Subject: Electron beam lithography system for 300 mm wafers

We equip research and pilot fabs that write patterns straight into resist, without a mask. We need an electron beam lithography system with a 100 kV spot beam, to match our customers' resist recipes. We expect to install six a year.

It must reach every point of a 300 mm wafer and place patterns within 20 nm over the whole of it. Jobs run overnight, so it has to fetch and return wafers on its own, from two pods that an operator sets in by hand.

The pods are the standard front-opening kind: 25 wafers at 10 mm pitch. They sit 900 mm above the floor, 505 mm apart, each on three pins. From the wafers' axis, two pins lie 115 mm to either side and 80 mm toward the tool, and one lies 120 mm away from it. Our rooms are ISO class 5; a wafer out of its pod must see cleaner air than that.

The space is 6.3 m long, 2.6 m deep and 2.9 m high, over everything that sticks out with the doors shut. The floor takes 9 tonnes. It also carries vibration from neighbouring tools, and the room wanders between 21 and 23 °C. Pumps and air handling that would disturb the machine may stand in the service area behind. We supply 400 V three-phase at 16 A, 6 bar air, dry nitrogen and cooling water.

Technicians must be able to open the writing chamber without losing the electron source's vacuum. SEMI S2 applies; in particular, no door may be more than 3 m from an emergency stop.

The delivered price has to stay under 5 million euros, at six a year and with no large investment in tooling beforehand.

# The design

**Twenty nanometres is a temperature**

I start with the placement target, because it shapes most of the machine. Silicon grows 2.6 µm per metre and kelvin, so a 300 mm wafer grows 780 nm per kelvin. Twenty nanometres is therefore 26 mK, in a room that wanders by 2 K. The chambers need tempered water, the enclosure needs its own air, and the wafer must settle before it is written.

I estimate a settling time constant of 1.6 h in vacuum, still to be tested. A wafer that arrives 1 K off needs 3.6 time constants, about 6 h, to come within 26 mK. If it settles on the stage, the beam stands idle all that time. I therefore reject the shortest layout, a load lock bolted straight to the writing chamber. I put an octagonal transfer chamber between them, with four slits: writing chamber, lock, a soak chamber with a black copper box, and an alignment chamber. This costs 860 mm of length, and one wafer can soak while another is written.

From the writing chamber's far wall to the pod end the row is 4.27 m long. Across the 2.6 m depth it cannot fit, so it runs along the length, with the electronics racks beyond the writing chamber.

**What floats and what does not**

One steel plate, 100 mm thick, carries all vacuum modules on four air isolators. The plate has 2.33 m² of area, so it weighs 2.33 × 0.1 × 7850 = 1830 kg. With the writing chamber and its lid that makes 3.5 t. The isolators carry 2 t each, which leaves 4.5 t for the rest if they share evenly. The pair nearer the writing chamber takes about three quarters of chamber and column, so its load is still to be summed. The enclosure stands on its own feet round the plate, so a slammed door does not shake the beam directly.

The writing chamber is low-carbon steel, nickel-plated, because steel also weakens stray magnetic fields. Aluminium would need a complete magnetic lining. The air presses on the lid with 0.91² × 101 = 84 kN; the lid is 70 mm thick and still bows a little. The Invar ring that carries the interferometers therefore hangs from it on three flexures.

**Moving the wafer without magnets near the beam**

Linear motors in the vacuum would put moving magnets and heat beside the beam. I keep the motors outside. Each axis has a 200 W servo and a ball screw of 5 mm lead, which pushes a 24 mm rod through a welded bellows. Over the bellows' mean diameter of 42 mm, the air pushes the rod inward with 140 N; the screw gives 0.64 × 2π × 0.9 / 0.005 = 720 N.

The Y table rides on the X table, while the Y rod comes through a fixed wall. Two rollers on that rod pinch a 400 mm rail on the Y table. The rail is ground 0.02 mm thicker than their gap, so there is no play as X moves.

Each axis travels 330 mm: X from -160 to 170, Y from -170 to 160. That covers the wafer's ±150, and also the calibration mark and beam cup, which stand 150 mm off centre in both x and y. Mirrors and holder posts share a fused silica plate, which grows 1 nm over 0.2 m at 0.01 K.

The wafer lies in a titanium holder. A leaf spring presses it against two lips with 1.5 N and earths it. The lips stand 45° to either side of the spring's push, so at 127 g the wafer stays against both up to 1.5 × cos 45° / 0.127 = 8 m/s² in the worst direction. An electrostatic chuck would hold it flatter, but needs high voltage on the moving stage. I accept the spring, and add a height sensor for focus.

**One robot design, used twice**

The price decides this one. A vacuum robot and a separate air robot would mean two developments for six machines a year. I use the same drive housing, shafts, links and steel bands for both, and change the blade, the lift and what carries it. The air robot then carries fluid seals that it does not need.

Two links of 300 mm reach from 205 to 870 mm. The air robot needs 850 mm to the lock. The vacuum robot needs only 760 mm to the stage, because the stage comes 170 mm to meet it. Drawn in, the holder's corners swing at about 378 mm, inside an octagon with 395 mm to its walls. The forearm has to pass a 50 mm slit, so it is flat, and steel for stiffness.

**A hundred kilovolts above the wafer**

The column stacks on the lid: objective, corrector, aperture block, two condensers, blanker, one more condenser, valve block and gun. The three condensers are alike inside, with yokes and poles of annealed mild steel S235. The column valve's 45° wedge moves 35 mm across the beam and seals the gun off when the chamber is opened.

The cable's rubber cone fills 142 mm of ceramic insulator. On the vacuum side 112 mm of the ceramic stands free below its earthed collar, which is 0.9 kV/mm in a straight line. The tighter places are two vacuum gaps of 24 mm: from the 100 mm focus electrode to the 147.8 mm bore of the shield round it, and down to the anode. On the electrode's straight side the field is at most 100 / (50 × ln 1.478) = 5.1 kV/mm. The electrode needs a polish, and its lower edge is rounded by 14 mm; the field there is higher, and I have yet to compute it. Both gaps will need conditioning.

**Six a year, no tooling**

At this volume nearly every metal piece has to come from stock or sheet and general machines. The writing chamber is milled from a solid block. Of 3.4 t, 1.2 t remains, but there is no casting pattern, no porosity, and no welded corner to leak. It is stress-relieved between roughing and finishing. The octagon, lock and side chambers are milled from aluminium.

The enclosure is welded stainless tube with laser-cut, folded 2 mm sheet. Pressed panels would need tools. Seven equal bays of 543 mm let one inner liner serve all six service doors. The polished panels are bent round an inside radius of at least 4 mm, because tighter bends roughen the face.

I buy pumps, slit valves, isolators, roller guides, linear modules, laser, emitter and the rack units except the amplifier.

**Air and water**

A conditioner in the service area feeds 1000 m³/h through a filtered roof inlet. Two fans over the racks draw 800 m³/h; the rest leaves through the grilles and keeps room air out. A baffle holds the racks' warm air away from the column. A chiller good to 0.01 K tempers chamber lid, floor and side chambers; 0.01 K is 8 nm on the wafer. In the loader a filter unit blows 980 m³/h down through a ceiling opening of 0.61 m², or 0.45 m/s.

**Order of assembly**

Stand, isolators and plate come first, then the writing chamber, stage and drives. The lid goes on with its ring, and the column is stacked on it. The octagon follows with its robot drive, then side chambers and lock, and last the robot's arm and the octagon's lid. The enclosure frame is lowered over all this. Racks, hoses and most cables go in before the main skin. The loader docks last and gets its own panels.

**Against the brief**

- Space: met. 5.69 × 2.35 × 2.58 m, over signal tower and stop guards, in 6.3 × 2.6 × 2.9 m. The 315 mm air duct is not in this, and has to come straight down from the ceiling.
- Floor load: to be weighed. I estimate 8 t dry, against 9 t.
- Whole wafer in reach: met, with at least 10 mm to spare at each end.
- 100 kV beam: to be tested, once the gun is conditioned.
- 20 nm placement, with the floor's vibration and the room's 2 K: to be tested.
- Pods: met. Two seats at 900 mm, 505 mm apart, on the given pins.
- Unattended running, and cleaner air than ISO 5: to be tested.
- Opening the chamber with the gun under vacuum: provided for; the valve's leak rate is to be tested.
- Stop within 3 m of every door: met, measured level along the walls. The worst point, on the column door, is 2.9 m away. The rest of SEMI S2 is still to be assessed.
- 16 A supply: to be measured. The fullest phase has chiller, filter unit and drives, (1120 + 2400) / 230 = 15 A at the motors' rated output, before losses. With losses that passes 16 A if all run at once, so the controller must keep the two robots from moving together; this rule isn't in the model yet.
- Air, nitrogen and water: each has its inlet at the rear. Valves and isolators are rated for the full 6 bar, so the filter regulator's pressure drop must be worked out before release, and the flows with it.
- Price: not costed; quotes and hours have to be added up against the 5 million euros. The shared robot, stock materials and bought units serve it.

Three weak spots stay open. A job shorter than about 6 h may wait for the next wafer to settle. The 12 mm holder has only 4 mm to spare between the stage posts' tips and the slit's roof, and I estimate that the loaded arm tilts it by 1.7 mm; this needs a test early. And a single spot is slow: 10 nA at 300 µC/cm² exposes 12 mm² an hour. I have to ask the buyer how long the jobs are and what area a night must yield.

design.py (build123d, millimetres) builds the pieces and their assembly, and ends with product, the parts list, where each made piece names the folder of its shop programs. Its other words: bodies: what moves as one, the first standing still; joins: how the copies of a body hold; joints: a tree, each at 0 in the pose drawn; stops: copies that meet at the end of a range; loops: pins that close a linkage; couples: gears, screws, belts and cables; springs: their two ends; order: each copy with the way it comes from, and how far; show: about six seconds of the product at work; bends: pressed aside as the other moves; yearly: how many are made in a year; spec: the ratings, loads, sizes and flows of such a product; drives: what moves each axis; tools: tool points with their payload; harnesses: wires and cables with their ends, holds and runs, cut to length. Part 1 of 11:

FILE: design.py
"""Electron beam lithography system: 100 kV spot beam, 300 mm wafers, with a pod loader.

The origin is the loader's near corner on the floor; the machine runs toward -x and is deep toward +y.
Each module has its pieces (make_...) and a fit_... function that places them in their order of assembly.
A screw is entered once, with screws(); that also enters its holes in HOLES, which screw_holes() drills.
"""

import math
from collections import defaultdict
from contextlib import contextmanager

from build123d import *


# ---------------------------------------------------------------- Sizes

# The skin
SHEET, BEND_R, PANEL_DEPTH, DOOR_DEPTH, GAP, RETURN_W, PANEL_SCREW_Z = 2, 2, 25, 20, 3, 25, 17
PANEL_R, LARGE_PANEL_R = 2 * SHEET, 3 * SHEET  # inside radii: a tighter bend roughens the polished face
BAY, BAYS, MAIN_RIGHT, MAIN_H = 543, 7, -1775, 2570
MAIN_LEFT = MAIN_RIGHT - BAYS * BAY
MAIN_DEPTH = 4 * BAY + 2 * PANEL_DEPTH
SEAMS = [MAIN_LEFT + k * BAY for k in range(BAYS + 1)]
SILL_Z, FASCIA_Z, SKIRT_Z, SKIRT_BACK = (165, 190), (2515, MAIN_H), 40, 50
BAY_Z = (SILL_Z[1] + GAP / 2, FASCIA_Z[0] - GAP / 2)
LOADER_LEFT, STRIP_LEFT, PORT_LEFT, LOADER_DEPTH, LOADER_H = -1770, -1075, -760, 1790, 2100
COVER_Z, PORT_WAIST, TRANSFER_WAIST, HEAD_Z = 98, 765, 950, 1685
AXIS_Y, END_DOOR_W = 1010, 755  # the end doors meet on the line of the wafer's path
WINDOW_Z, WINDOW_H, SIDE_WINDOW_W, END_WINDOW_W, END_WINDOW_OFF = 1288, 560, 360, 400, 375
TRANSFER_WINDOW_X, PORT_WINDOW_X = (LOADER_LEFT + STRIP_LEFT) / 2, -388
LATCH_W, LATCH_Z, LOW_LATCH_Z, LATCH_IN, CAM_L, CAM_RAMP, KEEPER_L = 82, 1165, 930, 115, 70, 2, 74
LOCK_Z, LOCK_IN, END_PULL_OFF, END_PULL_Z = 1535, 62, 103, 1223
GRIP, END_PULL, SLIM_PULL, GRIP_DOWN, GRIP_IN = (164, 104), (108, 168), (46, 116), 207, 205
COVER_SCREW_DOWN, COVER_SCREW_IN, COVER_SLOT, COVER_HOLE_D = 60, 108, (125, 8), 8
REAR_SCREW_IN, RIVET_NUT, CORNER_GAP = 80, (7, 13), 0.3
STRIP_X, SCREEN, SCREEN_Z, INTAKE, INTAKE_Z = (STRIP_LEFT + PORT_LEFT) / 2, (270, 344), 1480, (270, 128), 1976
BUTTON_X, BUTTON_Z, STOP_Z, FRONT_STOP_X, END_STOP_Y, STOP_GUARD_OUT = (-998, -943), (1815, 1758, 1701), 1757, -845, 745, 44
CONSOLE_W, CONSOLE_Z, CONSOLE_OUT, CONSOLE_LIP, CONSOLE_TOP = 180, (1192, 1284), 85, 24, 20
RACK_VENT, PUMP_VENT = (-4885, 525, 200, 130), (-3572, 403, 146, 100)  # middle and size
TOWER_X, TOWER_Y, TOWER_Z, TOWER_D = MAIN_LEFT - 40, -76, (2225, 2575), 60
TUBE, POST_W, LOADER_FOOT_Z, FOOT_IN = 40, 80, 44, 135  # the frames
PARTITION_W, SERVICE_BAYS, FAR_STOP_IN = 1400, (3, 6), 110
DOOR_LINER_T, DOOR_LINER_R, DOOR_LINER_IN, CAM_HOLE_D = 1, 3, (42, 46), 24  # an inner skin makes a closed box of each service door
BAFFLE_T, BAFFLE_Z, BAFFLE_FLANGE, BAFFLE_GAP, BAFFLE_WINDOW = SHEET, (1350, 2560), 25, 20, (160, 140)
AIR_INLET, AIR_INLET_Y, AIR_INLET_RIM, DUCT_D = (1175, 575, 150), 590, (25, 4), 315  # FFU size, from the roof's middle
FLOOR_SEAL_T, FLOOR_SEAL_H = 3, 70

# The vacuum modules stand in a row on AXIS_Y, on one isolated plate
BEAM_X, OCTAGON_X, LOCK_X = -3770, -2840, -2130
SLIT_Z, SLIT_W, SLIT_H, GATE_T = 1100, 336, 50, 60  # slit 300
SLIT_BOLTS = [(y, SLIT_Z + z) for y in (-157.5, -52.5, 52.5, 157.5) for z in (-52, 52)]
BASE_Z, BASE_X, BASE_W, BASE_NOSE_X, BASE_NOSE_W = (670, 770), (-4350, -1915), 1200, -2330, 540
SHACKLES = (-150, 1000), (55 - BASE_W / 2, BASE_W / 2 - 55)
ISOLATOR_X, ISOLATOR_Y, ISOLATOR_W, ISOLATOR_H, ISOLATOR_T = (-4170, -2510), 440, 260, 245, 25
STAND_Z, STAND_TUBE, STAND_LEG, STAND_PAD_T = 83, 150, 200, 20
STAND_TUBES = {  # wide, high, wall, length
    "Stand side": (STAND_TUBE, STAND_TUBE, 8, ISOLATOR_X[1] - ISOLATOR_X[0] - STAND_LEG),
    "Stand tie": (STAND_TUBE, STAND_TUBE, 8, 2 * ISOLATOR_Y - STAND_LEG),
    "Stand leg": (STAND_LEG, STAND_LEG, 10, BASE_Z[0] - ISOLATOR_H - STAND_PAD_T - STAND_Z),
}
CHAMBER_W, CHAMBER_WALL, CHAMBER_FLOOR, CHAMBER_TOP, LID_T = 1000, 60, 850, 1200, 70
MAIN_PUMP_Y, LOCK_PUMP_Y, PIN_LIFT_Y = -330, -50, 130
HATCH_W, HATCH_H, HATCH_Z = 360, 230, 1035  # it passes a holder, and two hands
DAMPER_H, DAMPER_RECESS, DAMPER_COLLAR, PUMP_STUB_L, PUMP_STUB_SEAT = 46, (295, 30), (206, 10), 66, (162, 8)
CHAMBER_WATER, LID_WATER, LID_PORT_Y = (-180, 810), (-320, 55), -148  # y and z of the passages for tempered water; the camera looks at the wafer's notch
OCTAGON_W, OCTAGON_CORNER, OCTAGON_ROOM, OCTAGON_FLOOR, TRANSFER_Z = 860, 200, (790, 185), 1025, (995, 1170)
STATION_W, STATION_WALL, STATION_FLOOR, WATER_Z = 440, 30, 1030, 1010
FORK_Z, FORK_T, ROBOT_FLANGE_T, ROBOT_BOLTS = SLIT_Z - 4, 8, 19, 206
HOLDER_W, HOLDER_T, HOLDER_Z, SEAT_CIRCLE, SEAT_GROOVE, SEAT_RUN = 320, 12, FORK_Z + FORK_T + 2, 260, 4, (95, 220)
WAFER_D, WAFER_T, POCKET_D, POCKET_DEPTH, PIN_CIRCLE = 300, 0.775, 301.4, 1.8, 90  # wafer 300, wafer pocket 300
POCKET_OFF, POCKET_LEAD, DATUM_TURNS, DATUM_L, DATUM_LEAN, DATUM_CUTTER = 0.6, 1, (225, 315), 18, 14, 10  # the wafer is set down off centre, and pushed home
WAFER_Z, HOLDER_RECESS, RECESS_D = HOLDER_Z + HOLDER_T - POCKET_LEAD, 6, 210
WAFER_PIN_D, PIN_HOLE_D, RELEASE_PIN, ROD_FLATS, SPIDER_Z = 8, 14, (0, 148, -1), 8, (-3, 6)
FORELINE_Z, ROUGHING_X, STUB_L = 300, LOCK_X + 110, 30
DAMPER_Z, GATE_VALVE_Z = BASE_Z[1] + DAMPER_RECESS[1], TRANSFER_Z[0] - PUMP_STUB_L
ANGLE_VALVE = {25: (50, 43, 167), 40: (65, 64, 211)}  # axis to face, body, height

# Stage
X_TRAVEL, Y_TRAVEL = (-160, 170), (-170, 160)
STAGE_BASE_TOP, X_TABLE_Z, Y_TABLE_Z, REFERENCE_TOP = 930, (954, 994), (1018, 1053), 1071
TABLE_W, LONG_RAIL, RAIL_W, RAIL_H, VEE_Z, ROLLER_D, CAGE_L = 400, 760, 20, 22, 12, 9, 560
X_ROWS, Y_ROWS, TABLE_WINDOWS, X_TABLE_LEFT = 175, 130, (200, 130, 560), -230
X_ROD_Z, Y_ROD_Z, ROD_D, ROD_COLLAR_T, ROD_HEIGHT, YOKE_Y = 974, 1053, 24, 8, 87, 222
YOKE_ROLLER_D, YOKE_ROLLERS, YOKE_PINCH = 16, 26, 0.02  # the yoke's rail is ground thicker than the gap between its two rollers: 200 N on each
RAIL_SCREWS, GIB_GAP, GIB_WALL, DATUM_RIB = range(-345, 346, 230), 0.5, 24, (10, 4)
BELLOWS_D, BELLOWS_SUNK, FLANGE_NOSE_D = (28, 56), 75, 68  # a bellows begins inside the chamber's wall, and works from 147 to 477 long
DRIVE_FLANGE_T, CROSSHEAD_X, ROD_OUT, ROD_SEAT, ROD_GROOVE_D = 20, (15, 35), X_TRAVEL[1], 24, 16
MIRROR_AT, RING_Z, RING_D, RING_BOLTS = (-197, -179), (1145, 1170), (730, 860), 795
LEAD_D, LEAD_BEND, LEAD_HOLE_D, LEAD_CLIPS = 2, 55, 8, {"x": 110, "y": 0}  # the beam cup's lead and the wafer's earth roll in a flat loop under each table

SEALS = {  # middle line and cord of each O-ring
    "Chamber lid seal": ((910, 910, 55), 7),
    "Hatch seal": ((HATCH_W + 24, HATCH_H + 24, 32), 3.5),
    "Flange seal": (40, 3),
    "Slit seal": ((372, 122, 12), 3.5),
    "Octagon lid seal": ((806, 188), 5),
    "Station lid seal": ((400, 400, 30), 5),
    "Large flange seal": (110, 3.5),
    "Column foot seal": (322, 5),
    "Column seal": (32, 3),
    "Small seal": (22, 2),
}

# The stage's two drives: x runs from the free bearing to the motor, the bed's top is z = 0
STAGE_STROKE, THREAD_START, THREAD_END, BED_L, BED_W, BED_T = 330, 25, 450, 533, 146, 20
GUIDE_Y, GUIDE_W, CARRIAGE_TOP, CARRIAGE_HOLES = 52, 15, 28, 26  # profile rail 15
SCREW_Z, SCREW_D, SCREW_LEAD = 25, 16, 5
SADDLE_L, SADDLE_W, SADDLE_TOP, SADDLE_START = 70, 140, 52, 65
BUMPER_BORE, BUMPER_BOSS, BUMPER_FLANGE = SCREW_D + 1, (26, 8), (36, 3)  # diameter and length
NUT_D, NUT_BOLTS, MOTOR_PLATE_T, MOTOR_BOLTS = 28, 38, 12, 70

# The robots' linear modules: x runs to the motor, the foot is z = 0
MODULE_W, MODULE_FOOT, MODULE_H, SLIDER_L, SLIDER_W, SLIDER_T, SLIDER_START, SLIDER_HOLES = 110, 150, 72, 90, 186, 12, 65, (66, 166)
STROKES = {"Track module": 520, "Long lift module": 300, "Short lift module": 20}

# Both robots: z = 0 is the underside of the blade, on the robot's axis
LINK, BLADE_REACH, POST_FOOT_D, BLADE_T = 300, 330, 30, 3
ARM_IN, ARM_OUT = 102, 26  # degrees from the way it reaches to the upper arm
SUN_D, ELBOW_D, POST_D, PULLEY_BOLTS = 160, 80, 40, 73  # 2 to 1 at the elbow and 1 to 2 at the wrist keep the blade on a radius
UPPER_Z, FORE_Z, LINK_COVER_T, SWEEP = (-62, -23), (-19, -3.5), 1, ARM_IN - ARM_OUT
BANDS = {  # pulleys, the angles of its studs in them, width and thickness; each stud stays under the band through the whole sweep
    "Upper band": ((SUN_D, ELBOW_D), (180 - SWEEP / 2, -SWEEP), 12, 0.1),
    "Forearm band": ((POST_D, ELBOW_D), (180 + SWEEP, SWEEP / 2), 7, 0.06),
}
BAND_STUD, ROTOR_D, ROTOR_RIM = (3, 3.5), 90, (96, 3)
BLADE_POCKET, BLADE_LEDGE, BLADE_SEAT, FORK_SEAT = (301, 304), 292, (1.7, 2), (RECESS_D - 0.6, 380, 1.5)
UPPER_ENDS, FORE_ENDS = (184, 104), (100, 100)  # diameters of the links' round ends
LINK_RACE, LINK_SHOULDER, LINK_RACE_W = (50, 66), (54, 61), 8  # of the bearings at elbow and wrist: the inner and the outer ring's
ELBOW_RACE_Z, POST_PILOT_L, POST_THREAD, POST_THREAD_L, WRIST_HEAD_T = FORE_Z[0] - LINK_RACE_W, 6, (16, 1.5), (26, 18), 2.5
SPANNER_D, SPANNER_PINS = 4, (22, 36)  # holes for a pin spanner in elbow post and wrist plug, and how far apart
CAP_Z, SHAFT_FOOT, HOUSING_FLOOR, HOUSING_W = (-226, -176), -245, -419, 186
HOUSING_FOOT, HOUSING_LUG_X, OUTER_SHAFT_D, INNER_SHAFT_D = HOUSING_FLOOR - 24, 25 - HOUSING_W / 2, 60, 25
DIRECT_H, DIRECT_FOOT, DIRECT_BOLTS, ROTOR_BOLTS, TURRET_T = 80, 150, 136, 76, 7
STATOR_Z, STATOR_LEAD_Z, SPACER_HOLE = (HOUSING_FLOOR, SHAFT_FOOT - DIRECT_H), 40, 9
LIFT_SLIDER_Z, MAST_W, MAST_T = -450, 146, 40
MAST_X = (-HOUSING_W / 2 - MODULE_H - MAST_T, -HOUSING_W / 2 - MODULE_H)

# Column: the objective's heights count from the wafer, the other sections' from their own foot
OBJECTIVE_D, NOSE_Z, COLUMN_FOOT, OBJECTIVE_TOP, OBJECTIVE_CAP_T = 300, 22, CHAMBER_TOP + LID_T - WAFER_Z, 230, 25
FERRITE_D, LINER_D, DEFLECTOR_Z, SHIELD_RING_Z = 120, 20, (58, 108, 158), (81, 94)
COLUMN_D, COLUMN_BOLTS, BEAM_BORE, SPIGOT_D, PORT_FLAT = 250, 226, 12, 180, 118
CORRECTOR_H, BLOCK_H, BLANKER_H, LENS_H, LENS_CAP_T, GUN_H = 100, 80, 90, 120, 20, 230
LENS_BORE, LENS_FLOOR, LENS_CORE_D = 202, 20, 80
POLE_D, SIDE_BORE_Z, PUMP_PORT_Z, GUN_PORT_Z, PORT_L, VALVE_BORE = 50, 42, 26, 110, 75, 30
GUN_HEAD_Z, HEAD_D, CF_GAP, SPACER_H, ANODE_TOP = (100, 110), 80, 0.7, 10, 36
WELL_D, COLLAR_WALL, COLLAR_L, COLLAR_LAP, COLLAR_LIP, RIB_D = (44, 60), 0.8, 30, 6, (97, 2), 92  # the plug's cone, and the sleeve that carries the insulator
GUN_VENTS, GUN_VENT_Z, GUN_VENT_D = 6, 84, {"Extractor": 8, "Focus electrode": 14}  # 14 l/s from the emitter to the gun chamber
GUN_PIN_D, GUN_PIN_L, EMITTER_PINS, EXTRACTOR_PIN_X, EXTRACTOR_BUSH_D, EXTRACTOR_DROP, PIN_PASS_D = 1.5, 6, 8, 12, 5, 22, 5.5
COOLER_D, COOLER_TUBE, COOLER_BEND, COOLER_GRIP, COOLER_PITCH, COOLER_OUT, OBJECTIVE_COOLER = 170, 6, 12, 12, 16, 165, 45
FAST_LEAD_Z, BLANKER_LEAD_Z, CORRECTOR_LEAD_Z, LINER_SEAL_Z = 17, 68, 45, CORRECTOR_H - 10
SEAT_D, SEAT_BORE, SEAT_SLANT = 28, 8, 45  # the column valve
SHIELD_D, SHIELD_T, SHIELD_CORNER = COLUMN_D + 0.4, 1, 4
SHIELDS = {  # bore, ends and windows (turn, z, wide, high) of each sleeve; they meet over the iron of the lenses
    "Aperture shield": (SHIELD_D, (-84, 180), [(0, SIDE_BORE_Z, 74, 74), (90, BLOCK_H - 12, 14, 14), (180, FAST_LEAD_Z, 36, 36), (180, CORRECTOR_LEAD_Z - CORRECTOR_H, 24, 24), (315, 180, 30, 26)]),
    "Lens shield": (SHIELD_D, (-19, 100), [(180, 100, 30, 26)]),
    "Blanker shield": (SHIELD_D, (-19, 190), [(0, PUMP_PORT_Z, 56, 56), (180, BLANKER_LEAD_Z, 36, 36), (180, 190, 30, 26)]),
    "Valve shield": (SHIELD_D, (-19, 100), [(0, SIDE_BORE_Z, 74, 74), (90, 12, 14, 14)]),
    "Gun shield": (147.8, (20, 222), [(turn, GUN_PORT_Z, 42, 42) for turn in (0, 180, 270)]),
}
STRIP_W, STRIP_T, STRIP_ENDS, STRIP_SCREW = 8, 0.3, (-10, 15), 11  # the aperture strip, along its blade from the beam
STOP_THREAD, STOP_HEAD, STOP_L, STOP_SEAT, STOP_TAPPED = (16, 1), (22, 1.5), 6, 2, 9.5
BLANKER_D, BLANKER_L, BLANKER_PLATE_Z, BLANKER_SCREW_Z, BLANKER_SINK, BLANKER_CUSHION = (14, 24), 40.5, (3, 37), 10, 2, 1.5
CENTRING_Z, CENTRING_PLAY, CENTRING_GROOVE, EXTRACTOR_COLLAR, SUPPRESSOR_THREAD = 93, 0.6, (45, 3.2), (55, 6), (14, 1)
BLANKER_GAP, STOP_HOLE = 0.3, 0.4  # 12 V between the plates move the beam by 0.5 at the stop aperture
BYPASS_D, BYPASS_CIRCLE, BYPASS_HOLES = 3, 8.5, 6  # 3 l/s past the stop, ten times what the beam's bore passes
DEFLECTOR_D, STIGMATOR_D, STIGMATOR_LINK_D = (LINER_D + 0.1, 38, 56), (40.1, 54), (46, 52)  # the layers of the saddle coils
SADDLE_H, SADDLE_END, SADDLE_EYE_R, SADDLE_SIDE = 36, 6, 2, 24
ALIGNMENT_D, ALIGNMENT_H, ALIGNMENT_BUILD = (56.2, 100), 16, 3

# Inside the loader
AIR_ROBOT_X, BLADE_Z, TRACK_Z, MAST_FOOT_T, LIFT_BELOW_TOP = -1280, SLIT_Z, 144, 16, 130
ALIGNER_Y, ALIGNER_Z, SHELF_T, FEED_RING_Z = 225, 1040, 10, 25
FILTER = (575, 1175, 300)  # FFU
POD_X, POD_Z, PORT_PITCH, PORT_W, PORT_BOLTS = -579, 900, 505, 470, (400, 1200)  # load port
POD_PINS, DOOR_PINS, KEY_X = [(-115, 80, 0), (115, 80, 0), (0, -120, 0)], [(70, 271.5), (-70, 61.5)], 129
PORT_DOOR, PORT_DOOR_Z, PORT_DOOR_Y, PORT_PLATE_Y = (365, 307), 166.5, (166, 190), (167, 179)  # port door
DOCK_STROKE, DOOR_DROP, SLIDE_H, DOCK_T = 70, 380, 27, 10
WAFER_SLOTS, SLOT_PITCH, FIRST_WAFER_Z = 25, 10, 44  # wafer slots

# Racks, control plates and service connections
RACK_FRONT, RACK_Y, RACK_W, RACK_DEEP, RACK_H, RACK_U, RACK_HOLES, RACK_PANEL = MAIN_LEFT + 680, (620, 1500), 560, 600, 1700, 44.45, 465, 482.6  # rack 19
CONTROL_PLATE, CONTROL_T, CONTROL_HOLES, DIN_RAIL_Z, DIN_RAIL_L = (590, 640), 5, (560, 620), (170, 450), 520
BOARD, BOARD_T, BOARD_HOLES, BOARD_X, BOARD_FEED_Y, STANDOFF_H = (240, 200), 2, (190, 150), -120.5, 58, 12
BOARD_Y = {"Lens board": -105, "Deflection board": 105}
FUSE_AT, FUSE_HOLE_D = (8 - BOARD[0] / 2, 36), 2.7
BOARD_SOCKETS = {  # kind, and place along the front edge
    "Lens board": {"J2": ("D-sub 9", 68), "J3": ("D-sub 15", 8), "J4": ("D-sub 9", -42)},
    "Deflection board": {"J2": ("D-sub 25", 68), "J3": ("D-sub 15", 8), "J4": ("D-sub 9", -42), "J5": ("SMA", -80)},
}
D_SUB_HOLES = {"D-sub 9": 25, "D-sub 15": 33.3, "D-sub 25": 47}  # IEC 60807-3
SERVICE_Y, SERVICE_T, INLET_Z, AIR_INLET_X, NITROGEN_X, MAINS_X = MAIN_DEPTH - PANEL_DEPTH - TUBE, 5, 365, -1940, -2170, -3610
UNION_D, UNION_X, UNION_Z = 16, -3560, (280, 330)  # the building's cooling water
TRAY_W, TRAY_H, TIE_PITCH, TIE_ROWS, TIE_HOLE, STAND_TRAY_X, STAND_TRAY_L, STAND_TRAY_Z = 100, 60, 250, 32, 12, -4800, 2750, 180
SHORT_TRAY_L, LOADER_TRAY_Z, GROMMET_AT, GROMMET_D, SMALL_GROMMET_D, DECK_HOLE = 1000, 330, (1665, 380), 70, 22, (-90, 1705)
ROLL_R, ROLL_Y = 75, AXIS_Y - 210  # the air robot's cables are bonded into a self-supporting flat cable, which rolls in a U along its track
ROLL_X, ROLL_TRAY_Z = AIR_ROBOT_X + 80 + (TRAY_W - TIE_ROWS) / 2, TRACK_Z + MODULE_H + MAST_FOOT_T - 2 * ROLL_R - SHEET
ISLAND_AT, EJECTOR_AT = (-2480, AXIS_Y + 510, BASE_Z[1]), (42, -100, SHELF_T)

# ---------------------------------------------------------------- Standards and materials

PITCH = {3: 0.5, 4: 0.7, 5: 0.8, 6: 1, 8: 1.25, 10: 1.5, 12: 1.75, 16: 2, 20: 2.5, 24: 3}
CLEARANCE = {3: 3.4, 4: 4.5, 5: 5.5, 6: 6.6, 8: 9, 10: 11, 12: 13.5, 16: 17.5}
COUNTERBORE = {3: 6.5, 4: 8, 5: 10, 6: 11, 8: 15, 10: 18, 12: 20, 16: 26}
CAP_HEAD = {3: (5.5, 2.5), 4: (7, 3), 5: (8.5, 4), 6: (10, 5), 8: (13, 6), 10: (16, 8), 12: (18, 10), 16: (24, 14)}  # ISO 4762: head, key
BUTTON_HEAD = {3: (5.7, 1.65, 2), 4: (7.6, 2.2, 2.5), 5: (9.5, 2.75, 3), 6: (10.5, 3.3, 4), 8: (14, 4.4, 5)}  # ISO 7380: head, height, key
KF = {25: (40, 26.2, 28), 40: (55, 41.2, 44.5)}  # ISO 2861: outside, recess, tube
ISO_F = {160: (225, 153, 200, 8), 200: (285, 213, 260, 12)}  # ISO 1609: outside, recess, bolt circle, bolts
CF_D, CF_T, CF_BOLTS, CF_RECESS, CF_KNIFE = 70, 12.7, 58.7, 48.3, 41.9  # CF40, ISO 3669
CF160_RECESS, CF160_KNIFE = 171.4, 166.1  # CF160, ISO 3669
PIPE_D, PIPE_PITCH, PIPE_CORE = 9.73, 0.907, 8.8  # G1/8, ISO 228
RING_WEB = 3.9  # between the faces of two flanges on a centring ring
TIGHT, SHRUNK, SLIP = 0.03, 0.06, 0.06  # on a shaft's diameter: pressed, shrunk in, and slipped or glued
RACE_FIT = 0.01  # of a ball bearing's rings: k5 and N6, ISO 286
RACE_SLIP = 0.04  # the play of bearing rings that float, or are clamped by their faces because a press would close their raceways
RACE_FLOAT = 0.3  # and their room along the shaft
RACE_BOND = 0.04  # the play of locating pins, which are bonded and must stand true
SPIGOT_PLAY = 0.15  # between the column's sections; the alignment coils take up what it leaves

STAINLESS, VACUUM_STEEL, STEEL, ALUMINIUM = "stainless steel 304", "stainless steel 316L", "structural steel S355", "aluminium 6061-T6"
TITANIUM, KOVAR, ALUMINA, FERRITE = "titanium grade 2", "nickel alloy Kovar", "ceramic Al2O3", "ceramic ferrite MnZn"
SOFT_IRON = "mild steel S235"
SHAFT_STEEL = "stainless steel 17-4PH"  # magnetic: a fluid seal's flux closes through its shaft
GLASS_CERAMIC, SILICA = "ceramic machinable", "quartz glass"  # fused silica grows 0.5 um a metre and kelvin
UP, DOWN, RIGHT, LEFT, BACK, FRONT = (0, 0, 1), (0, 0, -1), (1, 0, 0), (-1, 0, 0), (0, 1, 0), (0, -1, 0)
CUT = Mode.SUBTRACT
ACROSS = {"z": Plane.XY, "x": Plane.YZ, "y": Plane.ZX}  # a sketch's axes are (x, y), (y, z) and (z, x)
SOCKET_H, PILOT_HOSE, AIR_HOSE, WATER_HOSE = 10, 4, 6, 8
HOSE_BORE = {PILOT_HOSE: 2.5, AIR_HOSE: 4, WATER_HOSE: 6}
PLUGS = {  # the socket's diameter, if it stands out, and the plug's length
    "M17 9": (17, 52), "M12 5": (12, 40), "M12 8": (12, 40), "M8 4": (8, 30), "BNC": (10, 28), "push-pull 12": (0, 34),
    "C13": (0, 44), "RJ45": (0, 22), "LC": (0, 34), "SMA": (0, 14), "D-sub 9": (0, 34), "D-sub 15": (0, 34), "D-sub 25": (0, 34),
    "ferrule": (0, 5), "solder": (0, 0), "lead": (0, 0), "open": (0, 0), "JST PH 4": (0, 3),
}  # fmt: skip
MAINS_COLOURS = {"L1": "brown", "L2": "black", "L3": "grey", "N": "blue", "PE": "green-yellow"}  # IEC 60445
CORE_COLOURS = ("brown", "white", "blue", "black", "grey", "pink", "violet", "red", "orange", "yellow")
MOTOR_CABLE = {"kind": "screened servo robot cable, 4x0.5 with brake and encoder pairs", "d": 8, "amps": 2.8}
STEPPER_CABLE = {"kind": "4x0.34 screened cable", "d": 5.5, "amps": 1}
CYLINDER_PORTS = ("A", "B", "switches")
CABLE_CLAMPS, CLAMP_STUD, CLAMP_FOOT = {"Small cable clamp": 13.6, "Medium cable clamp": 16.7, "Large cable clamp": 26.2}, 8, 10  # as shut on the cables


# ---------------------------------------------------------------- Features, used inside BuildPart


def span(size, middle=0):
    return middle - size / 2, middle + size / 2


def circle(d, count, z=0, start=0):
    """Points on a bolt circle about z."""
    turns = [math.radians(start + 360 * k / count) for k in range(count)]
    return [(d / 2 * math.cos(a), d / 2 * math.sin(a), z) for a in turns]


def grid(xs, ys, zs):
    return [(x, y, z) for x in xs for y in ys for z in zs]


def facing(point, way, x_dir=None):
    """A place whose z axis points along way."""
    return Location(Plane(point, x_dir or (RIGHT if abs(tuple(way)[2]) > 0.5 else UP), way))


def block(xs, ys, zs, mode=Mode.ADD, r=0, along="z"):
    """A rectangle with corners of radius r, extruded along an axis."""
    us, vs, ws = (sorted(s) for s in {"z": (xs, ys, zs), "x": (ys, zs, xs), "y": (zs, xs, ys)}[along])
    with BuildSketch(ACROSS[along].offset(ws[0])) as sketch:
        with Locations((sum(us) / 2, sum(vs) / 2)):
            RectangleRounded(us[1] - us[0], vs[1] - vs[0], r) if r else Rectangle(us[1] - us[0], vs[1] - vs[0])
    extrude(sketch.sketch, ws[1] - ws[0], ACROSS[along].z_dir, mode=mode)


def disc(d, ends, mode=Mode.ADD, at=((0, 0),), bore=0, along="z"):
    """Circles or rings, extruded along an axis."""
    with BuildSketch(ACROSS[along].offset(min(ends))) as sketch:
        with Locations(*[p[:2] for p in at]):
            Circle(d / 2)
            if bore:
                Circle(bore / 2, mode=CUT)
    extrude(sketch.sketch, max(ends) - min(ends), ACROSS[along].z_dir, mode=mode)


def prism(corners, ends, mode=Mode.ADD, r=0, along="z"):
    """A polygon with corners of radius r, extruded along an axis."""
    with BuildSketch(ACROSS[along].offset(min(ends))) as sketch:
        Polygon(*corners, align=None)
        if r:
            fillet(sketch.vertices(), r)
    extrude(sketch.sketch, max(ends) - min(ends), ACROSS[along].z_dir, mode=mode)


def turned(*profile, mode=Mode.ADD):
    """A closed profile of (diameter, z), revolved about z. A third size chamfers that corner."""
    with BuildSketch(Plane.XZ) as sketch:
        Polygon(*[(d / 2, z) for d, z, *_ in profile], align=None)
        for d, z, *lead_in in profile:
            if lead_in:
                chamfer(sketch.vertices().sort_by_distance((d / 2, z))[0], *lead_in)
    revolve(sketch.sketch, Axis.Z, mode=mode)


def octagon(across, corner):
    a, b = across / 2, across / 2 - corner
    return [(a, -b), (a, b), (b, a), (-b, a), (-a, b), (-a, -b), (-b, -a), (b, -a)]


def seal_line(path, grow=0):
    """The face inside an O-ring's middle line: a diameter, (length, width, radius) or (across, corner) of an octagon."""
    with BuildSketch() as sketch:
        if not isinstance(path, tuple):
            Circle(path / 2 + grow)
        elif len(path) == 3:
            RectangleRounded(path[0] + 2 * grow, path[1] + 2 * grow, path[2] + grow)
        else:
            Polygon(*octagon(path[0] + 2 * grow, path[1] + grow * (2 - math.sqrt(2))), align=None)
            fillet(sketch.vertices(), 40 + grow)
    return sketch.sketch


def groove_depth(cord):
    return round(0.77 * cord, 1)


def groove_width(cord):
    return round(1.35 * cord)


def seal_groove(seal, *places):
    """The groove of one of SEALS, in each face that a place's z axis leaves."""
    path, cord = SEALS[seal]
    with BuildPart() as groove:
        with BuildSketch():
            add(seal_line(path, groove_width(cord) - cord / 2))
            add(seal_line(path, -cord / 2), mode=CUT)
        extrude(amount=groove_depth(cord), dir=DOWN)
    add([place * groove.part for place in places], mode=CUT)


def sockets(name):
    """The hose and cable sockets of a bought unit."""
    for mouth, way, kind in SOCKETS[name].values():
        place = Plane(mouth, z_dir=-Vector(way))
        if kind in HOSE_BORE:
            add(Solid.make_cylinder(kind / 2 + 2.5, SOCKET_H + 2, place))
            add(Solid.make_cylinder(kind / 2, SOCKET_H, place), mode=CUT)
        elif PLUGS[kind][0]:
            add(Solid.make_cylinder(PLUGS[kind][0] / 2, SOCKET_H + 2, place))


def screw_holes(name):
    """The clearance holes, counterbores and tapped holes of the screws that pass or enter this piece."""
    for kind in ("clear", "counterbore", "tap", "core"):
        bores = [Solid.make_cylinder(d / 2, depth, Plane(mouth, z_dir=way)) for what, mouth, way, d, depth in HOLES[name] if what == kind]
        if bores:
            add(bores, mode=CUT)


# ---------------------------------------------------------------- The parts list, places and order of assembly

PIECES, PLACES, HOLES, BODIES = {}, defaultdict(list), defaultdict(list), {"frame": []}
JOINS, JOINTS, STOPS, COUPLES, LOOPS, SPRINGS, DRIVES, TOOLS, ORDER = [], [], [], [], [], [], [], [], []
SOCKETS, HARNESSES, BENDS = defaultdict(dict), [], []
FRAMES, MOVING, STEPS = [Location()], ["frame"], [ORDER]
FAR = 3000  # a way in that begins outside the machine


def made(name, material, finish, **more):
    PIECES[name] = {"folder": name.lower().replace(" ", "_"), "material": material, "finish": finish, **more}
    return lambda function: function


def bought(name, what, grams, finish="stainless", material=STAINLESS, **more):
    PIECES[name] = {"bought": what, "grams": grams, "finish": finish, "material": material, **more}
    return lambda function: function


def thread(name, d, start, end, pitch=None, male=False):
    """Lists a thread that no screw enters, from its mouth or tip; one number is a z on the piece's axis."""
    start, end = (numbers(p) if hasattr(p, "__iter__") else [0, 0, p] for p in (start, end))
    PIECES[name].setdefault("threads", []).append({"male": male, "d": d, "pitch": pitch or PITCH[d], "from": start, "to": end})


def lifting_holes(name, d, mouths, way=DOWN):
    """Threads for eye bolts."""
    for mouth in mouths:
        HOLES[name] += [("tap", tuple(numbers(mouth)), way, d, 2 * d), ("core", tuple(numbers(mouth)), way, round(d - PITCH[d], 2), 2 * d + 2 * PITCH[d])]


def numbers(vector, digits=3):
    return [round(v, digits) + 0.0 for v in vector]


def point(*xyz):
    """A point of the present frame in the machine's coordinates."""
    return numbers((FRAMES[-1] * Pos(*xyz)).position)


def heading(way):
    return numbers((FRAMES[-1] * Pos(*way)).position - FRAMES[-1].position, 6)


@contextmanager
def frame(place):
    FRAMES.append(FRAMES[-1] * place)
    yield
    FRAMES.pop()


@contextmanager
def body(name):
    BODIES.setdefault(name, [])
    MOVING.append(name)
    yield
    MOVING.pop()


def step(copies, way, travel=FAR):
    """way: the side that they come from, a list of moves from their place outward, or how they are made in place."""
    if isinstance(way, str):
        STEPS[-1].append({"put": copies, "in_place": way})
    elif isinstance(way, list):
        STEPS[-1].append({"put": copies, "path": [heading(move) for move in way]})
    else:
        STEPS[-1].append({"put": copies, "from": heading(way), "travel": travel})


@contextmanager
def group(name, way=UP, travel=FAR):
    """What is put inside is built aside, and then goes in as one."""
    STEPS.append([])
    yield
    steps = STEPS.pop()
    STEPS[-1].append({"group": name, "steps": steps})
    step(["@" + name], way, travel)


def put(name, *places, way=UP, travel=FAR, **joins):
    """Places copies of a piece in one step (way=None: in the step before), joined as weld=copy, press=copy and so on."""
    copies = []
    for place in places or [Location()]:
        PLACES[name].append(FRAMES[-1] * (place if isinstance(place, Location) else Pos(*place)))
        copies.append(f"{name}-{len(PLACES[name])}")
    BODIES[MOVING[-1]] += copies
    for kind, others in joins.items():
        JOINS.extend([copy, other, kind] for copy in copies for other in (others if isinstance(others, list) else [others]))
    if way is None:
        STEPS[-1][-1]["put"] += copies
    else:
        step(list(copies), way, travel)
    return copies if len(copies) > 1 else copies[0]


def enter_hole(copy, kind, place, start, d, depth):
    name, _, number = copy.rpartition("-")
    own = PLACES[name][int(number) - 1].inverse() * FRAMES[-1] * place
    mouth, end = (own * Pos(0, 0, -start)).position, (own * Pos(0, 0, -start - depth)).position
    hole = (kind, tuple(numbers(mouth)), tuple(numbers((end - mouth) / depth, 6)), d, round(depth, 2))
    if hole not in HOLES[name]:
        HOLES[name].append(hole)
        if kind == "tap" and "bought" in PIECES[name]:
            PIECES[name].setdefault("threads", []).append({"male": False, "d": d, "pitch": PITCH[d], "from": numbers(mouth), "to": numbers(end)})


def screws(d, length, heads, way, through, into, grip, sink=0, button=False, singly=0, path=None, coarse=False, name=None):
    """Screws M d x length whose heads bear at these points and look along way. They pass grip of the copies in through,
    from a counterbore of depth sink, and hold in the copy into. singly: where room is short, each comes in alone, over this travel;
    path: their moves, if the way in is not straight; coarse: holes a size wider, for a weldment's errors; into is None for a nut; name: of a special screw."""
    # In vacuum they are of the vented kind, and on what moves in air they are set with thread locker; neither is listed
    if not name:
        name = f"{'Button' if button else 'Cap'} screw M{d}x{length}"
        PIECES[name] = {"bought": f"{'ISO7380' if button else 'ISO4762'} M{d}x{length}", "material": STAINLESS, "finish": "stainless"}
    places, through = [facing(head, way) for head in heads], through if isinstance(through, list) else [through]
    thread = math.ceil(length - grip + 2 * PITCH[d])
    for place in places:
        for copy in through:
            enter_hole(copy, "clear", place, 0, CLEARANCE[d + coarse], grip)
        if sink:
            enter_hole(through[0], "counterbore", place, -sink, COUNTERBORE[d], sink)
        if into:
            enter_hole(into, "tap", place, grip, d, thread)
            enter_hole(into, "core", place, grip, round(d - PITCH[d], 2), thread + 2 * PITCH[d])
    for batch in [[place] for place in places] if singly else [places]:
        put(name, *batch, way=path or way, travel=singly or length + sink + 2)


def joint(name, kind, on, moves, at, axis, limits=None, **more):
    JOINTS.append({"name": name, "type": kind, "on": on, "moves": moves, "at": point(*at), "axis": heading(axis), **({"range": list(limits)} if limits else {}), **more})


def drive(name, case, output, rated, peak, speed, **more):
    DRIVES.append({"joint": name, "by": [case, output], "rated": rated, "peak": peak, "speed": speed, **more})


def seal(name, place, way=UP, **joins):
    """Lays one of SEALS in its groove."""
    cord = SEALS[name][1]
    return put(name, place * Pos(0, 0, cord / 2 - groove_depth(cord)), way=way, travel=20, **joins)


def bellows(copy, fixed, start, moving, end):
    # Its two end rings are laser-welded vacuum-tight, the moving one too, and its diaphragms are drawn as a plain sleeve
    SPRINGS.append({"copy": copy, "from": [fixed, point(*start)], "to": [moving, point(*end)]})


def copies(name, piece):
    return [place * piece for place in PLACES[name]]


# ---------------------------------------------------------------- Hoses and cables

STATIONS, LINES = {}, []  # of the harness in hand: its ends and holds, and each line's way by them
ROLLING = []  # and the pairs of holds between which it rolls as a flat cable


def has_sockets(name, kind, way, feet, high=SOCKET_H):
    """Lists sockets of a piece. kind: a hose's diameter, or one of PLUGS; feet: where each stands, by its name."""
    SOCKETS[name] |= {port: (Vector(foot) + Vector(way) * high, way, kind) for port, foot in feet.items()}


def socket(copy, port="in", angled=None, **more):
    """An end of a line. angled: the way in which the cable leaves an angled plug."""
    name, _, number = copy.rpartition("-")
    place, (mouth, way, kind) = PLACES[name][int(number) - 1], SOCKETS[name][port]
    at, beyond = (place * Pos(mouth)).position, (place * Pos(mouth + Vector(way))).position
    end = {"on": copy, "by": kind if kind in PLUGS else "fitting", "at": numbers(at), "out": numbers(beyond - at, 6)}
    STATIONS[f"{copy} {port}"] = end | ({"exit": heading(angled)} if angled else {}) | more
    return f"{copy} {port}"


def terminals(copy, port="in", pitch=6, row=RIGHT):
    return socket(copy, port, pitch=pitch, row=heading(row))


def tags(copy, port="in"):
    """Solder tags: the cable goes on as their piece is fitted."""
    return socket(copy, port, pitch=1.2, after=copy)


def board_socket(name, reference):
    """J1 is the terminal at the rear edge. The coaxial plug's nut runs down to its jack's shoulder."""
    kind, y = BOARD_SOCKETS[name].get(reference, ("ferrule", BOARD_FEED_Y))
    way = LEFT if kind == "ferrule" else RIGHT
    proud, high, owner = (0, 2.9, {"on": f"{name}-1"}) if kind == "SMA" else (5, 6, {"board": f"{name}-1", "ref": reference})
    at = (PLACES[name][0] * Pos(way[0] * BOARD[0] / 2 + proud, y, BOARD_T + high)).position
    STATIONS[f"{name} {reference}"] = owner | {"by": kind, "at": numbers(at), "out": list(way), "keyed": "label"}
    return f"{name} {reference}"


def hold(at, side, along, **how):
    """at: on a face that looks toward side."""
    name = f"hold {sum('along' in station for station in STATIONS.values()) + 1}"
    STATIONS[name] = how | {"at": point(*at), "side": heading(side), "along": heading(along)}
    return name


def tie(copy, at, side, along):
    """A cable tie through two slots or holes."""
    return hold(at, side, along, tie=copy)


def clip(copy, at, side, along, **more):
    """A self-adhesive clip."""
    return hold(at, side, along, by="glue", on=copy, **more)


def clips(copy, first, last, side, **more):
    run = Vector(last) - Vector(first)
    count = math.ceil(run.length / TIE_PITCH)
    return [clip(copy, Vector(first) + run * (k / count), side, run.normalized(), **more) for k in range(count + 1)]


def clamp(size, copy, at, side, along, path=None):
    """One of CABLE_CLAMPS, screwed by its stud into a face that looks toward side."""
    place = facing(at, side, along)
    enter_hole(copy, "tap", place, 0, 6, CLAMP_STUD + 2)
    enter_hole(copy, "core", place, 0, 5, CLAMP_STUD + 4)
    ring = put(size, place, way=path or side, travel=CLAMP_STUD + 2)
    return hold(Vector(at) + Vector(side) * (CLAMP_FOOT + CABLE_CLAMPS[size] / 2), (0, 0, 0), along, by=ring)


def tray_ties(copy, row, first, last):
    """Ties at a tray's bridges, counted from its origin, in the row on its right (-1) or left (1)."""
    name, _, number = copy.rpartition("-")
    onward = 1 if last >= first else -1
    with frame(FRAMES[-1].inverse() * PLACES[name][int(number) - 1]):
        return [tie(copy, ((k + 0.5) * TIE_PITCH, row * TIE_ROWS / 2, SHEET), UP, RIGHT) for k in range(first, last + onward, onward)]


def line(kind, *way):
    """From a socket by holds and points to a socket."""
    LINES.append((kind, [place if isinstance(place, str) else point(*place) for place in way]))


def hose(d, *way):
    line({"kind": f"PU hose {d}x{HOSE_BORE[d]}", "d": d}, *way)


def cylinder_line(port, *way):
    """One of CYLINDER_PORTS: a hose, or the cable of the switches at both ends of the stroke."""
    if port == "switches":
        line(cord("3x0.14 robot cable", 3, 0.05), *way)
    else:
        hose(PILOT_HOSE, *way)


def cord(kind, d, amps=0.1):
    """A ready-made cable."""
    return {"kind": kind, "d": d, "amps": amps}


def cable(nets, mm2, d, amps=0.1, pins=None, screened=False):
    """Its cores go to pins 1, 2 and so on, or at its first end to these pins."""
    nets = nets.split()
    cores = [[net, str(pins[k] if pins else k + 1), str(k + 1), MAINS_COLOURS.get(net.split("_")[0], CORE_COLOURS[k]), amps * (net != "PE")] for k, net in enumerate(nets)]
    return {"kind": f"{len(nets)}x{mm2:g}{' screened' * screened} cable", "d": d, "cores": cores}


def wires(nets, mm2, amps=0.1, pins=None):
    """Single wires that take the same way."""
    return cable(nets, mm2, (1 + 2 * math.sqrt(mm2)) * math.sqrt(len(nets.split())), amps, pins) | {"single": mm2}


def free_length(first, bends, last):
    """Of a smooth curve from one end or hold over these points to the next."""
    ends = [Vector(place["at"]) for place in (first, last)]
    ways = [Vector(place.get("exit") or place.get("out") or place["along"]) for place in (first, last)]
    for k, (place, near) in enumerate(zip((first, last), ([*bends, last["at"]][0], [first["at"], *bends][-1]))):
        if "along" in place:
            ways[k] *= math.copysign(1, (Vector(near) - ends[k]).dot(ways[k]))
        elif place["by"] in PLUGS:
            ends[k] += (Vector(place["out"]) * 0.6 + ways[k] * (0.2 if "exit" in place else 0.4)) * PLUGS[place["by"]][1]
    return math.ceil(Edge.make_spline([ends[0], *map(Vector, bends), ends[1]], [ways[0], -ways[1]]).length)


@contextmanager
def harness(name, after=None, cover="ties"):
    """The lines that are entered inside are laid after the last step, or after that copy. Those that go from one hold to the same next one form a bundle."""
    yield
    for key, station in STATIONS.items():
        if "side" in station:
            sizes = [kind["d"] for kind, way in LINES if key in way]
            bundle = math.hypot(*sizes) * (1.2 if sizes[1:] else 1)
            station["at"] = numbers(Vector(station["at"]) + Vector(station.pop("side")) * (max(bundle, sum(sorted(sizes)[-2:])) / 2 + 0.3), 1)
    runs = {}
    for kind, way in LINES:
        stops = [k for k, place in enumerate(way) if isinstance(place, str)]
        for a, b in zip(stops, stops[1:]):
            if (pair := frozenset((way[a], way[b]))) in runs:
                runs[pair].setdefault("cover", cover)
            else:
                runs[pair] = {"via": [way[a], free_length(STATIONS[way[a]], way[a + 1 : b], STATIONS[way[b]]), *way[a + 1 : b + 1]]}
                runs[pair] |= {"cover": "bonded"} if pair in ROLLING else {}
                runs[pair] |= {"cover": "grey sleeve"} if "single" in kind and kind["cores"][1:] else {}
    ends, holds = ({key: station for key, station in STATIONS.items() if word in station} for word in ("out", "along"))
    ends = {key: {word: end[word] for word in end if "board" not in end or word not in ("at", "by")} for key, end in ends.items()}
    cables = [kind | {"from": way[0], "to": way[-1]} for kind, way in LINES if "single" not in kind]
    singles = [[net, f"{way[0]}.{a}", f"{way[-1]}.{b}", f"{kind['single']:g} mm2 {colour}", amps] for kind, way in LINES if "single" in kind for net, a, b, colour, amps in kind["cores"]]
    HARNESSES.append({"name": name, "after": after or STEPS[-1][-1]["put"][-1], "ends": ends, "holds": holds, "runs": list(runs.values()), "cables": cables, "wires": singles})
    for entries in (STATIONS, LINES, ROLLING):
        entries.clear()


# ---------------------------------------------------------------- Standard parts


def make_cap_screw(d, length):
    head, key = CAP_HEAD[d]
    with BuildPart() as part:
        turned((0, -length), (d, -length), (d, 0), (head, 0), (head, d), (0, d))
        with BuildSketch(Plane.XY.offset(d)):
            RegularPolygon(key / 2, 6, major_radius=False)
        extrude(amount=-0.55 * d, mode=CUT)
    return part.part


def make_button_screw(d, length):
    head, high, key = BUTTON_HEAD[d]
    with BuildPart() as part:
        turned((0, -length), (d, -length), (d, 0), (head, 0), (head, 0.2 * high), (0.8 * head, 0.7 * high), (0.5 * head, high), (0, high))
        with BuildSketch(Plane.XY.offset(high)):
            RegularPolygon(key / 2, 6, major_radius=False)
        extrude(amount=-0.6 * high, mode=CUT)
    return part.part


def make_seal(name):
    path, cord = SEALS[name]
    with BuildPart() as part:
        if isinstance(path, tuple):
            line = seal_line(path).face().outer_wire()
            with BuildSketch(Plane(line @ 0, z_dir=line % 0)):
                Circle(cord / 2)
            sweep(path=line)
        else:
            Torus(path / 2, cord / 2)
    return part.part


for seal_name, (seal_path, seal_cord) in SEALS.items():
    seal_length = seal_line(seal_path).face().outer_wire().length
    bought(seal_name, f"O-ring FKM {seal_length / math.pi - seal_cord:.0f} x {seal_cord}", round(seal_length * seal_cord**2 / 690, 1), "black rubber", "rubber FKM")


def make_ring(bore, outside, length):
    """A bearing's ring, a seal cartridge, a coil or a bellows, from z = 0."""
    with BuildPart() as part:
        disc(outside, (0, length), bore=bore)
    return part.part


def make_cable_clamp(name):
    """The cable runs along x."""
    d = CABLE_CLAMPS[name]
    middle = CLAMP_FOOT + d / 2
    with BuildPart() as part:
        disc(6, (-CLAMP_STUD, 0))
        hexagon(10, (0, CLAMP_FOOT - 2))
        disc(d + 8, span(16), at=[(0, middle)], along="x")
        block(span(12), span(d + 26), span(5, middle), r=3)  # ears
        disc(7, (middle, middle + 5), at=grid([0], span(d + 17), [0]))  # their screws
        disc(d, span(16), CUT, [(0, middle)], along="x")
    return part.part


for clamp_name, clamp_d in CABLE_CLAMPS.items():
    bought(clamp_name, f"rubber-lined cable clamp {clamp_d:.0f}, stainless, with stud M6", round(20 + clamp_d))
    thread(clamp_name, 6, -CLAMP_STUD, 0, male=True)


# ---------------------------------------------------------------- Ball screw axes

GUIDE, BALL_SCREW = "profile rail and short carriage 15, 5.4 kN", "ball screw and nut 16 x 5, thread 425 long, 13.5 kN, with supports BK12 and BF12"
SERVO, MODULE = "AC servo motor 60 flange, 230 V 200 W, 3000 rpm, with spring brake 1.3 N m", "linear actuator 110 wide, lead 5, with servo motor 230 V 400 W and brake"


@made("Drive bed", ALUMINIUM, "anodised aluminium")
def make_drive_bed():
    with BuildPart() as part:
        block((0, BED_L), span(BED_W), (-BED_T, 0))
        disc(12, (-BED_T, 0), CUT, LIMITS)
        screw_holes("Drive bed")
    return part.part


@bought("Guide rail", GUIDE, 616, "ground steel", "bearing steel")
def make_guide_rail():
    with BuildPart() as part:
        half = [(7.5, 0), (7.5, 6), (5.5, 8), (5.5, 10), (7.5, 12), (7.5, GUIDE_W)]
        prism(half + [(-y, z) for y, z in reversed(half)], (THREAD_START, THREAD_END), along="x")
        screw_holes("Guide rail")
    return part.part


@bought("Ball screw", BALL_SCREW, 655, "bright steel", "bearing steel")
def make_ball_screw():
    end = THREAD_END - THREAD_START
    with BuildPart() as part:
        turned((0, -11), (10, -11), (10, 0), (SCREW_D, 0), (SCREW_D, end), (12, end), (12, end + 36), (10, end + 36), (10, end + 51), (0, end + 51))
        disc(15, (-9, 0))  # the floating bearing, behind its circlip
        disc(19, (end, end + 34))  # the fixed bearings, with spacer and lock nut
        disc(23, span(4, end + 21))
    return part.part


@bought("Ball nut", BALL_SCREW, 220, "grey steel", "bearing steel")
def make_ball_nut():
    with BuildPart() as part:
        disc(48, (0, 10))
        block(span(40), span(50), (0, 10), Mode.INTERSECT)
        disc(NUT_D, (-40, 0))
        disc(SCREW_D + 0.4, (-40, 10), CUT)
        screw_holes("Ball nut")
    return part.part


@bought("Guide carriage", GUIDE, 120, "ground steel", "bearing steel")
def make_guide_carriage():
    with BuildPart() as part:
        block(span(23), span(34), (4.3, CARRIAGE_TOP))
        block(span(41), span(33), (4.3, CARRIAGE_TOP - 1))  # end caps with wipers
        half = [(7.55, 0), (7.55, 6.02), (5.55, 8.02), (5.55, 9.98), (7.55, 11.98), (7.55, GUIDE_W + 0.05)]
        prism(half + [(-y, z) for y, z in reversed(half)], span(42), CUT, along="x")
        screw_holes("Guide carriage")
    return part.part


def screw_support(name, length, bore):
    with BuildPart() as part:
        block((0, length), span(60), (0, 35))
        block((0, length), span(35), (35, 43))
        disc(bore, (0, length), CUT, [(0, SCREW_Z)], along="x")
        disc(bore + 4, span(4.1, length - 4), CUT, [(0, SCREW_Z)], along="x")  # raceway
        screw_holes(name)
    return part.part


@bought("Fixed support", BALL_SCREW, 361, "blackened steel", "steel")
def make_fixed_support():
    return screw_support("Fixed support", 25, 19.1)


@bought("Free support", BALL_SCREW, 258, "blackened steel", "steel")
def make_free_support():
    return screw_support("Free support", 20, 15.1)

@bought("Bellows coupling", "bellows coupling with clamp hubs, 4.5 N m, 32 x 40, bores 10 and 14", 58, "aluminium", "aluminium")
def make_bellows_coupling():
    with BuildPart() as part:
        turned((10, 0), (32, 0), (32, 13), (27, 13), (27, 27), (32, 27), (32, 40), (14, 40), (14, 26), (22, 26), (22, 14), (10, 14))
        for hub in ((0, 9), (31, 40)):
            block(span(1), (0, 16), hub, CUT)  # the hub's slit, and its M4 screw
            disc(7.5, (5, 16), CUT, [(11.5, sum(hub) / 2)], along="x")
            disc(4, (-5, 5), at=[(11.5, sum(hub) / 2)], along="x")
            disc(6, (5, 8), at=[(11.5, sum(hub) / 2)], along="x")
    return part.part


@made("Saddle", ALUMINIUM, "anodised aluminium")
def make_saddle():
    with BuildPart() as part:
        block(span(SADDLE_L), span(SADDLE_W), (CARRIAGE_TOP, SADDLE_TOP))
        block(span(SADDLE_L), span(52), (4, CARRIAGE_TOP))
        block(CROSSHEAD_X, span(60), (SADDLE_TOP, ROD_HEIGHT + 25))  # the push rod's seat
        disc(NUT_D + 0.1, span(SADDLE_L), CUT, [(0, SCREW_Z)], along="x")
        screw_holes("Saddle")
    return part.part


@made("Motor plate", ALUMINIUM, "anodised aluminium")
def make_motor_plate():
    with BuildPart() as part:
        block((0, MOTOR_PLATE_T), span(110), (-BED_T, 60), r=4, along="x")
        disc(50.1, (0, MOTOR_PLATE_T), CUT, [(0, SCREW_Z)], along="x")
        screw_holes("Motor plate")
    return part.part


@bought("Servo case", SERVO, 1183, "black paint", "aluminium")
def make_servo_case():
    with BuildPart() as part:
        prism(octagon(60, 3.6), (-99, 0))  # motor and brake; the air's 140 N on a stage bellows ask 0.1 N m of it
        disc(11, (-99, -7.5), CUT, circle(MOTOR_BOLTS, 4, start=45))
        prism(octagon(56, 14), (-116, -99))  # encoder cover
        disc(50, (0, 3))
        disc(14.2, (-60.2, 3), CUT)
        sockets("Servo case")
        screw_holes("Servo case")
    return part.part


has_sockets("Servo case", "M17 9", RIGHT, {"in": (30, 0, -45)})


@bought("Servo shaft", SERVO, 117, "bright steel", "steel")
def make_servo_shaft():
    with BuildPart() as part:
        disc(14, (-60, 30))
        screw_holes("Servo shaft")
    return part.part


def barrel_sensor(reach):
    with BuildPart() as part:
        turned((0, -reach), (12, -reach), (12, 3), (10, 3), (10, 15), (0, 15))
        hexagon(17, (0, 3))  # lock nut
    return part.part


@bought("Limit switch", "inductive limit switch M12, 4 mm, normally closed, 24 V 0.3 W, plug M12", 22)
def make_limit_switch():
    """Saddle and nut pass 1 above its face; it sees aluminium to 1.3."""
    return barrel_sensor(BED_T + 3)


has_sockets("Limit switch", "M12 5", UP, {"in": (0, 0, 15)}, 0)


@bought("Stage bumper", "polyurethane buffer ring 17 x 26 x 8, flange 36 x 3, 90 Shore A", 5, "black rubber", "rubber PU")
def make_stage_bumper():
    """On the inner face of each of the screw's supports: the saddle meets the flange of one, the nut the boss of the other."""
    (boss, length), (flange, thick) = BUMPER_BOSS, BUMPER_FLANGE
    with BuildPart() as part:  # the chamfer clears the bearing's spacer
        turned((BUMPER_BORE, 0, 1.5), (flange, 0), (flange, thick), (boss, thick), (boss, length), (BUMPER_BORE, length))
    return part.part


STAGE_ENDS = SADDLE_START - SADDLE_L / 2, SADDLE_START + STAGE_STROKE + SADDLE_L / 2
LIMITS = grid((STAGE_ENDS[0] + 1, STAGE_ENDS[1] + 13), [0], [-BED_T])  # the saddle's edge trips one, the nut's flange the other, just past the travel
thread("Limit switch", 12, -BED_T - 3, 0, 1, male=True)
for limit_place in LIMITS:
    thread("Drive bed", 12, Vector(limit_place) + Vector(0, 0, BED_T), limit_place, 1)


def thrust(torque):
    """Newtons that a ball screw gives for this many N m."""
    return round(torque * 2 * math.pi * 0.9 * 1000 / SCREW_LEAD)
